**Kick-off: 35 A fuse link for motor circuits, NH size 000**

Panel builders and plant electricians need a single-use knife-blade fuse link that protects 690 V AC motor circuits against short circuits. An overload relay clears the smaller currents. We plan 200,000 a year at a works cost of at most €2.50.

**It must fit**
- NH00 bases: blades 6 ± 0.2 mm thick, 15 mm high, 78.5 ± 1.5 mm over both. The clips stand 56.5 mm apart. Before operation, nothing between them may be longer than 54 mm. Afterwards a sign may stand out further, but only forward of the blades.
- Neighbouring links: body at most 21 mm wide and 41 mm deep, with at most 8 mm behind the blades' entering edge.
- The standard insulated handle: two T-shaped lugs, 45 ± 1.5 mm inside and 49 ± 1.5 mm outside. Necks are 6 mm wide. Heads are 9 to 10 mm long, at most 10 mm wide, and begin 35 ± 0.8 mm from the entering edge.

**It must do**
- Meet the aM characteristic of IEC 60269-2: carry 140 A for 60 s, but melt within 0.5 s at 437 A.
- Break 80 kA at 690 V.
- Lose at most 2 W at 35 A, in cabinets at up to 40 °C.
- Bear a 250 N pull, shared by the lugs.
- Show that it has blown, from the front and from above, with no outside supply. The front sign is at least 4 mm across, and the upper one moves at least 4 mm.
- Weigh at most 135 g, because three hang in a switch lid.

The base's cover guards live parts. The link is never opened or reset.

We have press, moulding, machining and assembly shops and a test laboratory. Established suppliers cover castings, springs, technical ceramics, rubber, turned and cold-formed parts, plating, wire and fasteners.

# The design

**What a short circuit asks**

At 80 kA and 50 Hz the current rises at √2 × 2π × 50 × 80,000 = 36 A per microsecond, towards a peak of 113 kA. The link has to melt long before that peak and then hold off 690 V. A motor start is the opposite case: several times 35 A for many seconds, without melting. So the conductor needs short, thin necks that melt fast, between wide parts that soak up the heat of a start. Quartz sand round it cools the arcs, and a strong insulating body holds the pressure.

The mechanical load is 250 N at the lugs, or 125 N each. It has to reach the blades without pulling on that thin conductor.

**Lug and end plate in one**

The handle fixes the lugs at 45 mm inside and 49 mm outside. I could fit separate lugs over separate end plates. With both 1.5 mm thick, the second layer would shorten the body by 3 mm and the pull would pass through screws in ceramic. Instead each end plate runs forward into its own lug. Its slot fits round the blade, so the pull goes from lug to blade within one plate.

The plates are 1.5 mm aluminium 5052-H32. Their inner faces lie 45.1 mm apart and their outer faces 48.1 mm, or 48.9 mm over the lugs' embossed ribs. A neck of 6 × 1.5 mm carries 125 N at 14 MPa. The lug's worst place is the flat shoulder behind the head, 0.7 mm a side after rounding: 125 / (2 × 0.7 × 1.5) = 60 MPa, against a yield of about 190 MPa.

**The body**

The body is a ceramic block, 20.7 × 40 × 43.5 mm, with a cavity of 14 × 26.5 mm right through it. Alumina is stronger than steatite but heavier. On 20.2 cm³ it adds about 21 g to a link of about 120 g, which breaks the 135 g limit, and it costs more. Steatite it is, die-pressed and fired, with the ends ground flat.

Pressing wants every shape to run along the axis. Cavity, indicator channel and screw holes all do, and only the front window is cut across, before firing. Firing scatters by 1%. A width of 20.8 mm could come out at 21.01 mm and just pass the limit, so the body is 20.7 mm wide and stays within 20.91 mm.

**Six rows of necks**

The element is a copper strip 6.9 mm wide and 0.2 mm thick. Silver is the usual rival, but this strip would need about 0.6 g. At roughly €1 a gram that is a quarter of the cost target.

Six rows lie in series, so each arc has to take 690 / 6 = 115 V; three rows would leave 230 V each. Each row has three necks 0.3 mm wide, or 0.18 mm² in all. With copper's melting constant of about 87,000 A²s/mm⁴, a row melts at 87,000 × 0.18² = 2,800 A²s. At 80 kA that takes 0.19 ms, when the current is only about 6.7 kA.

The strip spans 40 mm. Warmed by 175 K in a start, it grows by 0.12 mm. A straight strip would buckle or force that into its necks, so I bend it to a zigzag whose knees give instead. The necks sit in the middle of the flanks.

**Blades that pass through the body**

The element is spot-welded to both blades outside the body, where the electrodes can reach, and the unit then passes through the cavity. Each blade is silver-plated copper with a foot that lies under its plate and covers the slot. A full 17 mm disc would need a cavity of about 17.6 mm, leaving side walls of 1.7 mm in a 21 mm body. I trim the foot to 10 mm, and the walls stay at 3.35 mm.

At 400,000 a year the blade is cold-formed: the knife is extruded from a slug and the foot upset. After fitting, a bead is staked down on each flank, which clamps the plate between bead and foot.

**One movement for both signs**

A nichrome wire of 0.15 mm runs through the sand beside the element. At about 3 ohm, against 1.3 milliohm, it carries almost nothing. When the element opens, the wire takes the voltage and melts.

The wire holds down a flag on the top plate. Released, the flag rises 5 mm. Its leg lifts a white slide clear of a 4.5 mm window and a red strip up into it. A red slide over the white ceramic would save the strip, but red would then mean intact, and a printed label wouldn't surely stop a fitter from taking red for blown and the circuit for dead. The strip is hard fibre, 0.5 mm thick, and reaches 5 mm below the slide, so the window sits 5 mm above the body's middle. A coil spring under the flag would be one more piece, packed into the 27 − 24.05 = 2.95 mm of height that the 54 mm limit leaves. Under the strip, it would need a deeper channel. So the flag is its own spring: 0.12 mm stainless strip with two opposed leaves, whose underside sits under 0.6 mm above the plate when set. The force is an estimate: 0.6 N at first and 0.15 N at the stop, against a weight of 0.004 N.

The slide is moulded in flame-retardant PBT. It is too thick for the plate's slot, so the gasket stops it and keeps the flag captive.

**Closing the ends**

Hard vulcanised fibre, 0.8 mm thick and die-cut, seals each end. The screws draw the plate down solid on it. Two bought ST2.9 × 13 tapping screws hold each plate, on a diagonal, with 8.4 mm of full thread in holes formed in the ceramic. That saves inserts.

Sand enters through a 4.5 mm hole in the bottom plate. A drawn brass cup is then expanded in the hole, which closes it and grips the wire.

**Order of assembly**

1. Weld the element to both blades and pass the unit through the body, held in a jig.
2. Put the flag's leg through top plate and gasket, weld the wire to the flag and stake the slide to the leg, with the red strip between them.
3. Lower this group over the upper blade, with the wire hanging out below, and drive two screws.
4. Thread the wire through the bottom gasket and plate, and drive two screws. Draw the feet against the plates and stake the blades.
5. Weigh the link, turn it over, draw the wire taut, then fill and vibrate the sand.
6. Expand the plug, trim the wire and weigh the link again.

**Check against the brief**

- **Blades:** met; 6 mm thick, 15 mm high, 78.5 mm over both.
- **Between the clips:** met; 52.1 mm over the screw heads. The raised flag passes the line of the clips' inner faces by 1.6 mm, but stays forward of the blade. The gap there is 0.3 mm, and the leg's 0.5 mm of play in its slot lets the flag touch the blade. Rubbing there could hold it down, so the slot's rear edge in plate and gasket must move 0.3 mm forward before release.
- **Body:** depth met at 40 mm, with 7 mm behind the blades. Width met at 20.7 mm, and at 20.91 mm with 1% of firing scatter.
- **Lugs:** met; 45.1 mm inside, 48.1 to 48.9 mm outside, heads 9.5 mm long, 9.6 mm wide and 35.5 mm from the entering edge. A length of 9 mm would sit at the lower limit, where any short cut of the die would miss it.
- **Mass:** met by calculation, about 120 g.
- **Loss:** to be tested. 35² × 1.3 milliohm = 1.6 W cold, and copper 30 K warmer brings it to about 1.8 W. That is copper at 50 °C, only 10 K above a 40 °C cabinet. At about 85 °C it would lose 2 W, so the test has to run in a 40 °C cabinet, and a hotter element would need a lower resistance.
- **aM characteristic:** to be tested. I estimate 134 s at 140 A and 0.45 s at 437 A. Loose sand could drop the first below 60 s, and dense sand could push the second past 0.5 s, so every link is weighed before filling and after plugging, and melting tests on loose and dense sand set the limits.
- **80 kA at 690 V:** to be tested.
- **250 N pull:** the lugs meet it at 60 MPa. The clips also pry on each blade with 125 N × 10.4 mm = 1.3 N·m, which passes through the plate to its screws in the ceramic, so the staked joint, the plate and the screws need a pull test.
- **Signs:** sizes met, with a 4.5 mm window and 5 mm of lift. Tripping is to be tested, because the flag's leaves only rest on the plate and the voltage must break through its oxide.
- **€2.50:** not costed; piece prices and assembly time have to be added up before release. Copper for the element, pressed steatite, stamped plates and tapping screws serve it.

The screws' torque and pull-out in fired ceramic also need a test.

design.py (build123d, millimetres) builds the pieces and their assembly, and ends with product, the parts list, where each made piece names the folder of its shop programs. Its other words: bodies: what moves as one, the first standing still; joins: how the copies of a body hold; joints: a tree, each at 0 in the pose drawn; holds_by: the pair that keeps a setting, or hand, or load; flexible: thin and springy; stops: copies that meet at the end of a range; followers: pushed along until they touch; order: each copy with the way it comes from, and how far; show: about six seconds of the product at work; stands: false if it is held, hung or bolted down; mounted: what a wall, door or bench holds; set: formed after fitting; in_place: wound, tied or threaded where it sits; limbs: a latch, tab or flap that bends as part of its piece; yearly: how many are made in a year; spec: the ratings, loads, sizes and flows of such a product; tools: tool points with their payload; fills: oil, gas, sand, potting or vacuum in a vessel, not drawn.

FILE: design.py
"""NH000 aM fuse link, 35 A, 690 V AC, 80 kA, with a combined top and front indicator."""
from math import cos, radians, sin, tan

from build123d import *


# Blades: they mate with the jaws of an NH00 base, rear edge first
LENGTH = 78.5
BLADE_T, BLADE_W = 6, 15
BLADE_FRONT_R, BLADE_FLANK_R, BLADE_NOSE_R, LEAD_ANGLE = 2.8, 8, 1.5, 30
FOOT_D, FOOT_W, FOOT_T = 17, 10, 2.5
STAKE_L, STAKE_W, STAKE_H, STAKE_Y = 6, 0.5, 0.4, -1.5  # a bead on each flank, driven down onto the plate

# Body: size 000 allows a width of 21, and firing strays 1%
BODY_W, BODY_H, BODY_R, BODY_CHAMFER = 20.7, 43.5, 1.5, 0.3
FRONT, REAR = -25.5, 14.5
WINDOW_D = 4.5
CAVITY_W, CAVITY_FRONT, CAVITY_REAR, CAVITY_FRONT_R, CAVITY_REAR_R = 14, -17.2, 9.3, 5, 6.5
CHANNEL_W, CHANNEL_FRONT, CHANNEL_REAR, CHANNEL_R = 6.6, -24, -20.5, 0.5
PILOT_D, PILOT_DEPTH = 2.6, 12  # only the thread's crests bear in the fired hole

# End plates and gaskets: the lugs mate with the NH puller handle
PLATE_W, PLATE_T, PLATE_R = 20.4, 1.5, 0.8
PLATE_BEVEL_X, PLATE_BEVEL_Y = 0.7, 2.5
NECK_W, NECK_R = 6, 0.3  # small roots, so that the handle's slot goes home
LUG_W, LUG_L, LUG_R = 9.6, 9.5, 1.2
LUG_REACH = 35.5  # from the blade's rear edge to the lug's head: 35 +-0.8 in DIN 43620
RIB_W, RIB_L, RIB_H, RIB_Y = 2.2, 9, 0.4, -29
SLOT_PLAY = 0.05
LEG_SLOT_L, LEG_SLOT_W = 7, 1.2
WIRE_HOLE_D, FILL_D = 1.2, 4.5
GASKET_T, GASKET_INSET, GASKET_R = 0.8, 0.2, 2  # hard fibre: the screws draw the plate down solid on it
FOOT_PLAY = 0.3  # a side, so that the blade's foot passes the gasket and seats on the plate
NEEDLE_D = 0.4  # the wire runs free in the top gasket, but no grain of 0.3 passes beside it
GASKET_FILL_D = 5.4  # clears the plug's bead

# Screws: DIN 7981 ST2.9, with 8.4 of full thread in the ceramic
SCREW_D, SCREW_L, SCREW_PITCH, SCREW_HOLE_D = 2.9, 13, 1.1, 3.4
HEAD_D, HEAD_H, HEAD_CROWN_R, HEAD_UNDER_R = 5.5, 2, 1.1, 0.6
POINT_L, POINT_R, RECESS_D, RECESS_W, RECESS_H = 2.3, 0.3, 3, 0.7, 1.6
SCREWS = [(-6.8, 10.8), (6.8, -19.5)]  # on top; the bottom plate is turned over about y

# Element: six rows of three necks, 0.18 mm2 a row (about 3,000 A2s to melt); 1.3 milliohm cold, about 1.6 W at 35 A
ELEMENT_T, TAB_L, KNEE_R = 0.2, 3.8, 0.4
NECKS, NECK_PITCH, NECK_HOLE_W, NECK_HOLE_L = 3, 2.3, 2, 2.3
ROWS, WAVE_ANGLE, CREST_L = 6, 20, 4  # one row in the middle of each flank of the zigzag
ELEMENT_W = NECKS * NECK_PITCH

# Indicator: leaves and spine flex as one spring. It lifts the slide with 0.6 N when set (0.6% strain, its highest),
# 0.4 N half way and 0.15 N at the stop; flag, strip and slide weigh 0.004 N
FLAG_T, FLAG_W, FLAG_REAR, FLAG_BEND_R = 0.12, 5, -7.8, 0.75
LEG_Y = -21.6
LEAF_W, LEAF_L, LEAF_R, LEAF_ANGLE, LEAF_GAP = 1.6, 11.5, 100, 4, 0.2
FRONT_FREE, REAR_FREE = 58, 50  # degrees further than the leaves sit; the leg stiffens the rear one's root
LEAF_SWING = 27  # degrees that they relax over the stroke
WIRE_Y, LEAF_ROOT = -14.3, 5.3  # the leaves' roots lie so far before and behind the wire
WIRE_D, WIRE_BEND_R, WIRE_TAIL, WIRE_EYE_D = 0.15, 0.2, 3, 0.4
WIRE_CUT = 90  # 38 hang out to thread it and draw it taut; it is trimmed once the plug is set
STROKE = 5  # the slide clears the window by 0.35
LEG_L = 15
SLIDE_W, SLIDE_T, SLIDE_DRAFT, SLIDE_LAP = 5.8, 1.5, 1, 0.15
STRIP_T = 0.5  # red, between slide and leg; it reaches one stroke below the slide
STUD_D, STUD_HOLE_D, STUD_HEAD_D, STUD_HEAD_H = 1.4, 1.6, 2.2, 0.5
STUDS = [-9.5, -13]  # below the flag
PLUG_T, PLUG_H, PLUG_R, PLUG_BEAD = 0.3, 3.6, 0.9, 0.35

# Places that follow
LUG_ROOT = BLADE_W / 2 - LUG_REACH
MID = LENGTH / 2
BODY_TOP = BODY_H / 2  # this and the next heights count from the middle
PLATE_Z = BODY_TOP + GASKET_T
PLATE_TOP = PLATE_Z + PLATE_T
LEAF_STRAIGHT = LEAF_L - LEAF_R * radians(LEAF_ANGLE)
FLAG_Z = PLATE_TOP + LEAF_R * (1 - cos(radians(LEAF_ANGLE))) + LEAF_STRAIGHT * sin(radians(LEAF_ANGLE))
CHANNEL_FLOOR = -WINDOW_D / 2 - SLIDE_LAP
SLIDE_TOP = BODY_TOP - STROKE
BLADE_L = MID - PLATE_Z
TAB_Z = PLATE_Z - FOOT_T - ELEMENT_T / 2
ROW_PITCH = (2 * TAB_Z - CREST_L) / ROWS
WAVE = ROW_PITCH / 2 * tan(radians(WAVE_ANGLE))  # to each side of the axis
LEAF_X = (FLAG_W - LEAF_W) / 2
FILL_X = FILL_D / 2  # the wire runs down the fill hole's edge


def mirrored(half):
    """Corners (x, y, radius) of a whole outline from those of its right half."""
    return half + [(-x, y, r) for x, y, r in reversed(half) if x]


def rounded(corners):
    """A face through corners (x, y, radius)."""
    with BuildSketch() as sketch:
        Polygon(*[corner[:2] for corner in corners], align=None)
        for x, y, r in corners:
            fillet(sketch.vertices().sort_by_distance((x, y))[0], r)
    return sketch.sketch


def blade_outline(play=0):
    """The blade's section: round in front, tapered behind to open the jaws."""
    half, nose = BLADE_T / 2 + play, BLADE_NOSE_R + play
    apex = BLADE_W / 2 - BLADE_NOSE_R + nose / sin(radians(LEAD_ANGLE))
    flank = apex - half / tan(radians(LEAD_ANGLE))
    return mirrored([(half, -BLADE_W / 2 - play, BLADE_FRONT_R + play), (half, flank, BLADE_FLANK_R + play), (0, apex, nose)])


def foot_section(play=0):
    """The blade's foot: a disc, trimmed on both sides to pass through the cavity."""
    with BuildSketch() as foot:
        Circle(FOOT_D / 2 + play)
        Rectangle(FOOT_W + 2 * play, 2 * FOOT_D, mode=Mode.INTERSECT)
    return foot.sketch


PLATE_OUTLINE = mirrored([
    (LUG_W / 2, LUG_ROOT - LUG_L, LUG_R), (LUG_W / 2, LUG_ROOT, PLATE_R),
    (NECK_W / 2, LUG_ROOT, NECK_R), (NECK_W / 2, FRONT, NECK_R),
    (PLATE_W / 2 - PLATE_BEVEL_X, FRONT, PLATE_R), (PLATE_W / 2, FRONT + PLATE_BEVEL_Y, PLATE_R),
    (PLATE_W / 2, REAR, PLATE_R)])
GASKET_OUTLINE = mirrored([(BODY_W / 2 - GASKET_INSET, y, GASKET_R) for y in (FRONT + GASKET_INSET, REAR - GASKET_INSET)])
CAVITY_OUTLINE = mirrored([(CAVITY_W / 2, CAVITY_FRONT, CAVITY_FRONT_R), (CAVITY_W / 2, CAVITY_REAR, CAVITY_REAR_R)])
CHANNEL_OUTLINE = mirrored([(CHANNEL_W / 2, y, CHANNEL_R) for y in (CHANNEL_FRONT, CHANNEL_REAR)])


def make_body(stock=0):
    """Steatite body; stock is what grinding takes off each flat end."""
    with BuildPart() as body:
        with BuildSketch():
            with Locations((0, (FRONT + REAR) / 2)):
                RectangleRounded(BODY_W, REAR - FRONT, BODY_R)
        extrude(amount=BODY_TOP + stock, both=True)
        chamfer(body.edges().filter_by(Plane.XY), BODY_CHAMFER + stock)
        extrude(rounded(CAVITY_OUTLINE), BODY_H, both=True, mode=Mode.SUBTRACT)
        # Two screw holes in each end
        for side in (1, -1):
            with BuildSketch(Plane((0, 0, side * BODY_TOP), x_dir=(side, 0, 0), z_dir=(0, 0, side))):
                with Locations(*SCREWS):
                    Circle(PILOT_D / 2)
            extrude(amount=PILOT_DEPTH, both=True, mode=Mode.SUBTRACT)
        # The indicator's channel and window are walled off from the sand
        with BuildSketch(Plane.XY.offset(CHANNEL_FLOOR)):
            add(rounded(CHANNEL_OUTLINE))
        extrude(amount=BODY_H, mode=Mode.SUBTRACT)
        with BuildSketch(Plane.XZ.offset(-CHANNEL_FRONT)):
            with Locations((0, STROKE)):  # the red strip waits below it
                Circle(WINDOW_D / 2)
        extrude(amount=CHANNEL_FRONT - FRONT, mode=Mode.SUBTRACT)
    return body.part


def make_blade(staked=True):
    """Its foot lies flat under the end plate and covers the slot; two opposed chisels stake it from outside."""
    with BuildPart() as blade:
        extrude(rounded(blade_outline()), BLADE_L)
        extrude(foot_section(), -FOOT_T)
        if staked:
            # On each flank the metal of a notch becomes the bead below it
            x, z = BLADE_T / 2, PLATE_T + STAKE_H
            for way, mode in ((1, Mode.ADD), (-1, Mode.SUBTRACT)):
                with BuildSketch(Plane.XZ.offset(-STAKE_Y)):
                    Polygon((x, z), (x, z - way * STAKE_H), (x + way * STAKE_W, z - way * STAKE_H), align=None)
                    mirror(about=Plane.YZ)
                extrude(amount=STAKE_L / 2, both=True, mode=mode)
    return blade.part


def make_element():
    """Copper strip, spot-welded under the blades' feet. The knees of its zigzag give to heat and tolerance, and spare the necks."""
    knees = [(CREST_L / 2 + row * ROW_PITCH, WAVE if row % 2 else -WAVE) for row in range(ROWS // 2 + 1)]
    half = knees + [(TAB_Z, WAVE + TAB_L)]
    with BuildPart() as element:
        with BuildSketch(Plane.YZ):
            with BuildLine():
                FilletPolyline([(-y, z) for y, z in reversed(half)] + half, radius=KNEE_R + ELEMENT_T / 2)
            trace(line_width=ELEMENT_T)
        extrude(amount=ELEMENT_W / 2, both=True)
        for y, z in knees[:-1]:
            slope = WAVE_ANGLE if z < 0 else -WAVE_ANGLE
            with BuildSketch(*[Location((0, side * (y + ROW_PITCH / 2), 0), (side * slope, 0, 0)) for side in (1, -1)]):
                with GridLocations(NECK_PITCH, 0, NECKS + 1, 1):
                    SlotOverall(NECK_HOLE_L, NECK_HOLE_W, rotation=90)
            extrude(amount=ELEMENT_T, both=True, mode=Mode.SUBTRACT)
    return element.part


def end_sheet(outline, blade_opening, thickness, top, wire_hole):
    """A plate or gasket: the top ones pass the flag's leg and the wire, the bottom ones the sand."""
    with BuildPart() as sheet:
        with BuildSketch():
            add(rounded(outline))
            add(blade_opening, mode=Mode.SUBTRACT)
            with Locations(*SCREWS):
                Circle(SCREW_HOLE_D / 2, mode=Mode.SUBTRACT)
            with Locations((0 if top else -FILL_X, WIRE_Y)):
                Circle(wire_hole / 2, mode=Mode.SUBTRACT)
            if top:
                with Locations((0, LEG_Y)):
                    SlotOverall(LEG_SLOT_L, LEG_SLOT_W, mode=Mode.SUBTRACT)
        extrude(amount=thickness)
    return sheet.part


def end_plate(top, wire_hole):
    with BuildPart() as plate:
        add(end_sheet(PLATE_OUTLINE, rounded(blade_outline(SLOT_PLAY)), PLATE_T, top, wire_hole))
        # The rib is embossed outward along the lug's neck
        for z, mode in ((PLATE_T, Mode.ADD), (0, Mode.SUBTRACT)):
            with BuildSketch(Plane.XY.offset(z)):
                with Locations((0, RIB_Y)):
                    SlotOverall(RIB_L + 2 * RIB_H, RIB_W + 2 * RIB_H, rotation=90)
            extrude(amount=RIB_H, taper=45, mode=mode)
    return plate.part


def make_top_plate():
    return end_plate(True, WIRE_HOLE_D)


def make_bottom_plate():
    return end_plate(False, FILL_D)


def make_top_gasket():
    return end_sheet(GASKET_OUTLINE, foot_section(FOOT_PLAY), GASKET_T, True, NEEDLE_D)


def make_bottom_gasket():
    return end_sheet(GASKET_OUTLINE, foot_section(FOOT_PLAY), GASKET_T, False, GASKET_FILL_D)


def make_flag():
    """Spring strip: a spine with two opposed leaves, and a leg that goes down the channel."""
    with BuildPart() as leaf:
        with BuildSketch(Plane.XZ):
            Rectangle(LEAF_W, FLAG_T, align=(Align.CENTER, Align.MIN))
        revolve(axis=Axis((0, 0, -LEAF_R), (1, 0, 0)), revolution_arc=LEAF_ANGLE)
        extrude(leaf.faces().sort_by(Axis.Y)[0], LEAF_STRAIGHT)
    with BuildPart() as flag:
        with BuildSketch(Plane.YZ) as side:
            Polygon((LEG_Y, -LEG_L), (LEG_Y + FLAG_T, -LEG_L), (LEG_Y + FLAG_T, 0),
                    (FLAG_REAR, 0), (FLAG_REAR, FLAG_T), (LEG_Y, FLAG_T), align=None)
            fillet(side.vertices().sort_by_distance((LEG_Y + FLAG_T, 0))[0], FLAG_BEND_R)
            fillet(side.vertices().sort_by_distance((LEG_Y, FLAG_T))[0], FLAG_BEND_R + FLAG_T)
        extrude(amount=FLAG_W / 2, both=True)
        with Locations(Location((LEAF_X, WIRE_Y + LEAF_ROOT)), Location((-LEAF_X, WIRE_Y - LEAF_ROOT), 180)):
            Box(LEAF_W + 2 * LEAF_GAP, LEAF_L + LEAF_GAP, 4 * FLAG_T,
                align=(Align.CENTER, Align.MAX, Align.CENTER), mode=Mode.SUBTRACT)
            add(leaf.part)
            with Locations((-(LEAF_W + LEAF_GAP) / 2, 0)):
                Hole(LEAF_GAP / 2)
        with Locations((0, WIRE_Y)):
            Hole(WIRE_EYE_D / 2)
        with BuildSketch(Plane.XZ.offset(-LEG_Y)):
            with Locations(*[(0, z) for z in STUDS]):
                Circle(STUD_HOLE_D / 2)
        extrude(amount=-FLAG_T, mode=Mode.SUBTRACT)
    return flag.part


def make_red_strip():
    """The red face that follows the slide into the window; the slide's studs hold it against the flag's leg."""
    with BuildPart() as strip:
        with BuildSketch():
            with Locations((0, CHANNEL_FLOOR)):
                Rectangle(SLIDE_W, SLIDE_TOP - CHANNEL_FLOOR, align=(Align.CENTER, Align.MIN))
            with Locations(*[(0, FLAG_Z + z) for z in STUDS]):
                Circle(STUD_HOLE_D / 2, mode=Mode.SUBTRACT)
        extrude(amount=-STRIP_T)
    return strip.part


def make_slide(staked=True):
    """The white face in the window; it lies on its face, and two studs are heat-staked over red strip and flag's leg."""
    foot, grip = CHANNEL_FLOOR + STROKE, STRIP_T + FLAG_T
    with BuildPart() as slide:
        with BuildSketch():
            with Locations((0, foot)):
                Rectangle(SLIDE_W, SLIDE_TOP - foot, align=(Align.CENTER, Align.MIN))
        extrude(amount=-SLIDE_T, taper=SLIDE_DRAFT)
        upright = (Align.CENTER, Align.CENTER, Align.MIN)
        with Locations(*[(0, FLAG_Z + z) for z in STUDS]):
            Cylinder(STUD_D / 2, grip, align=upright)
            with Locations((0, 0, grip)):
                across = STUD_HEAD_D if staked else STUD_D
                Cylinder(across / 2, STUD_HEAD_H * (STUD_HEAD_D / across) ** 2, align=upright)
    return slide.part


def wire_along(*corners):
    """The indicator wire from where it parts, at the top of the sand, through these corners."""
    with BuildPart() as wire:
        with BuildLine():
            FilletPolyline((0, 0, BODY_TOP), *corners, radius=WIRE_BEND_R)
        with BuildSketch(Plane.XY.offset(BODY_TOP)):
            Circle(WIRE_D / 2)
        sweep()
    return wire.part


def make_wire():
    """The length that melts in the sand. The plug pinches it in the fill hole, and its tail is laid over outside."""
    outside = -PLATE_TOP - WIRE_D / 2
    return wire_along((0, 0, 3 * PLUG_BEAD - PLATE_Z), (-PLUG_BEAD, 0, PLUG_BEAD - PLATE_Z), (0, 0, -PLATE_Z),
                      (0, 0, outside), (-WIRE_TAIL, 0, outside))


def make_wire_end():
    """The same wire's upper end, which is welded on the flag and rises with it."""
    top = FLAG_Z + FLAG_T + WIRE_D / 2
    return wire_along((0, 0, top), (0, WIRE_TAIL, top))


def make_plug():
    """A drawn cup, put in floor first and expanded: a bead behind the plate and a flared rim lock it."""
    with BuildPart() as plug:
        r, bead = FILL_D / 2, PLUG_BEAD
        with BuildSketch(Plane.XZ) as half:
            Polygon((0, -bead), (r + bead, -bead), (r, 0), (r, PLATE_T), (r + bead, PLATE_T + bead),
                    (r, PLATE_T + 3 * bead), (r, PLUG_H), (0, PLUG_H), align=None)
            fillet(half.vertices().sort_by_distance((r, PLUG_H))[0], PLUG_R)
        revolve(axis=Axis.Z)
        offset(amount=-PLUG_T, openings=plug.faces().sort_by(Axis.Z)[0], kind=Kind.INTERSECTION)
    return plug.part


def make_screw():
    """Pan-head screw ST2.9 with a cross recess."""
    with BuildPart() as screw:
        with BuildSketch(Plane.XZ) as half:
            Polygon((0, -SCREW_L), (POINT_R, -SCREW_L), (SCREW_D / 2, POINT_L - SCREW_L), (SCREW_D / 2, 0),
                    (HEAD_D / 2, 0), (HEAD_D / 2, HEAD_H), (0, HEAD_H), align=None)
            fillet(half.vertices().sort_by_distance((HEAD_D / 2, HEAD_H))[0], HEAD_CROWN_R)
            fillet(half.vertices().sort_by_distance((HEAD_D / 2, 0))[0], HEAD_UNDER_R)
        revolve(axis=Axis.Z)
        for plane in (Plane.XZ, Plane.YZ):
            with BuildSketch(plane):
                Polygon((RECESS_D / 2, HEAD_H), (-RECESS_D / 2, HEAD_H), (0, HEAD_H - RECESS_H), align=None)
            extrude(amount=RECESS_W / 2, both=True, mode=Mode.SUBTRACT)
    return screw.part


if __name__ == "__main__":
    upper = Location((0, 0, MID))
    lower = Location((0, 0, MID), (0, 180, 0))
    blade, screw = make_blade(), make_screw()
    assembly = Compound(children=[
        upper * make_body(),  # Body-1
        *[end * Pos(0, 0, PLATE_Z) * blade for end in (upper, lower)],  # Blade
        upper * Location(Plane.YZ) * make_element(),  # Element-1
        upper * Pos(0, 0, BODY_TOP) * make_top_gasket(),  # Top gasket-1
        lower * Pos(0, 0, BODY_TOP) * make_bottom_gasket(),  # Bottom gasket-1
        upper * Pos(0, 0, PLATE_Z) * make_top_plate(),  # Top plate-1
        lower * Pos(0, 0, PLATE_Z) * make_bottom_plate(),  # Bottom plate-1
        *[end * Pos(x, y, PLATE_TOP) * screw for end in (upper, lower) for x, y in SCREWS],  # Screw
        upper * Pos(0, 0, FLAG_Z) * make_flag(),  # Flag spring-1
        upper * Location((0, LEG_Y, 0), (90, 180, 0)) * make_red_strip(),  # Red strip-1
        upper * Location((0, LEG_Y - STRIP_T, 0), (90, 180, 0)) * make_slide(),  # Indicator slide-1
        upper * Pos(0, WIRE_Y) * make_wire(),  # Indicator wire-1
        upper * Pos(0, WIRE_Y) * make_wire_end(),  # Indicator wire end-1
        upper * Pos(FILL_X, WIRE_Y, -PLATE_TOP) * make_plug(),  # Fill plug-1
    ])

UP, DOWN = [0, 0, 1], [0, 0, -1]
LEAVES = {"front leaf": 1, "rear leaf": -1}  # the side of the spine on which each lies
WIRE = {"bought": f"nichrome resistance wire {WIRE_D}, cut {WIRE_CUT} long", "material": "nichrome", "finish": "nickel", "flexible": True}
product = {
    "name": "NH000 aM fuse link, 35 A, 690 V",
    "yearly": 200000,
    "pieces": {
        "Body": {"folder": "body", "material": "ceramic steatite", "finish": "#e6e4da ceramic"},
        "Blade": {"folder": "blade", "material": "copper ETP", "finish": "silver", "set": True},
        "Element": {"folder": "element", "material": "copper ETP", "finish": "copper"},
        "Top gasket": {"folder": "top_gasket", "material": "vulcanised fibre", "finish": "#c4b9a3 card"},
        "Bottom gasket": {"folder": "bottom_gasket", "material": "vulcanised fibre", "finish": "#c4b9a3 card"},
        "Top plate": {"folder": "top_plate", "material": "aluminium 5052-H32", "finish": "aluminium"},
        "Bottom plate": {"folder": "bottom_plate", "material": "aluminium 5052-H32", "finish": "aluminium"},
        "Flag spring": {"folder": "flag_spring", "material": "stainless spring steel 301", "finish": "stainless steel", "flexible": True},
        "Red strip": {"folder": "red_strip", "material": "vulcanised fibre", "finish": "#c8322f card"},
        "Indicator slide": {"folder": "indicator_slide", "material": "PBT-GF30 V0", "finish": "#f4f4f0 plastic", "set": True},
        "Fill plug": {"folder": "fill_plug", "material": "brass C260", "finish": "tin", "set": True},
        "Indicator wire": WIRE,
        "Indicator wire end": WIRE,
        "Screw": {"bought": f"DIN 7981 pan-head tapping screw ST{SCREW_D} x {SCREW_L}, case-hardened", "material": "steel", "finish": "zinc steel",
                  "threads": [{"male": True, "d": SCREW_D, "pitch": -SCREW_PITCH, "from": [0, 0, 0], "to": [0, 0, -SCREW_L]}]},
    },
    "bodies": {"frame": ["Body-1"], "indicator": ["Flag spring-1", "Red strip-1", "Indicator slide-1", "Indicator wire end-1"]},
    "joins": [
        ["Element-1", "Blade-1", "weld"],  # resistance spot welds, against the clamped blade
        ["Element-1", "Blade-2", "weld"],
        ["Blade-1", "Top plate-1", "stake"],
        ["Blade-2", "Bottom plate-1", "stake"],
        ["Indicator wire end-1", "Flag spring-1", "weld"],
        ["Indicator slide-1", "Flag spring-1", "stake"],
        ["Indicator slide-1", "Red strip-1", "stake"],
        ["Fill plug-1", "Bottom plate-1", "stake"],  # it beds the wire in the hole's wall, and its bead kinks it
    ],
    # The wire, one length with its end, holds the flag down until it melts; then the leaves lift flag and slide
    "joints": [{"name": "trip", "type": "slide", "on": "frame", "moves": "indicator", "at": [0, LEG_Y, MID], "axis": UP,
                "range": [0, STROKE], "holds_by": ["Indicator wire end-1", "Indicator wire-1"]}],
    "stops": [{"joint": "trip", "at": 0, "between": ["Red strip-1", "Body-1"]},
              {"joint": "trip", "at": STROKE, "between": ["Indicator slide-1", "Top gasket-1"]}],
    "limbs": [{"name": name, "of": "Flag spring-1", "range": [0, LEAF_SWING],
               "box": [[side * LEAF_X - (LEAF_W + LEAF_GAP) / 2, WIRE_Y + side * (LEAF_ROOT - LEAF_L / 2) - LEAF_L / 2, -2],
                       [side * LEAF_X + (LEAF_W + LEAF_GAP) / 2, WIRE_Y + side * (LEAF_ROOT - LEAF_L / 2) + LEAF_L / 2, 1]],
               "at": [side * LEAF_X, WIRE_Y + side * LEAF_ROOT, MID + FLAG_Z], "axis": [side, 0, 0]} for name, side in LEAVES.items()],
    "followers": [{"joint": name, "between": [name, "Top plate-1"], "toward": 1} for name in LEAVES],
    "fills": [{"in": "Body-1", "of": "quartz sand", "litres": 0.014}],
    "order": [
        {"put": ["Body-1"]},
        {"group": "insert", "steps": [
            {"put": ["Blade-2"]},
            {"put": ["Element-1"], "from": UP, "travel": 10},
            {"put": ["Blade-1"], "from": UP, "travel": 10}]},
        {"put": ["@insert"], "from": UP, "travel": 65},  # straight through; the jig holds both blades until they are staked
        {"group": "lid", "steps": [
            {"put": ["Top plate-1"]},
            {"put": ["Top gasket-1"], "from": DOWN, "travel": 10},
            {"put": ["Flag spring-1"], "from": UP, "travel": 20},
            {"put": ["Indicator wire end-1", "Indicator wire-1"], "in_place": "threaded"},
            {"put": ["Red strip-1"], "from": [0, -1, 0], "travel": 20},
            {"put": ["Indicator slide-1"], "from": [0, -1, 0], "travel": 20}]},
        {"put": ["@lid"], "from": UP, "travel": 65},  # the wire drops through and hangs out of the open end
        {"put": ["Screw-1", "Screw-2"], "from": UP, "travel": 20},
        {"put": ["Bottom gasket-1"], "from": DOWN, "travel": 20},
        {"put": ["Bottom plate-1"], "from": DOWN, "travel": 20},
        {"put": ["Screw-3", "Screw-4"], "from": DOWN, "travel": 20},  # then the feet are drawn against the plates and staked
        {"put": ["Fill plug-1"], "from": DOWN, "travel": 20},  # after the sand; the wire is held taut from outside until the plug is set
    ],
    "show": [{"move": {"trip": 0}, "seconds": 1.5}, {"move": {"trip": STROKE}, "seconds": 1.5}, {"move": {"trip": STROKE}, "seconds": 3}],
    "stands": False,
    "mounted": ["Blade-1", "Blade-2"],  # in the base's jaws
    "spec": {
        "mates": [["Blade-1", "NH00 fuse"]],
        # The insulated handle pulls it under voltage, off load; plates, lugs and flag are live
        "swap": {"pull": [0, -1, 0], "grip": "Top plate-1", "release": "pull out of the sprung jaws with the NH handle", "live": True, "tools": True},
        "volts": 690, "amps": 35, "hz": 50, "ka": 80, "watts_lost": 1.8, "grams": 120, "size": [BODY_W, REAR - LUG_ROOT + LUG_L, LENGTH],
        "loads": [{"on": plate, "newtons": 125, "way": [0, -1, 0], "at": [0, LUG_ROOT, MID + side * (PLATE_Z + PLATE_T / 2)]}
                  for plate, side in (("Top plate-1", 1), ("Bottom plate-1", -1))],
    },
}
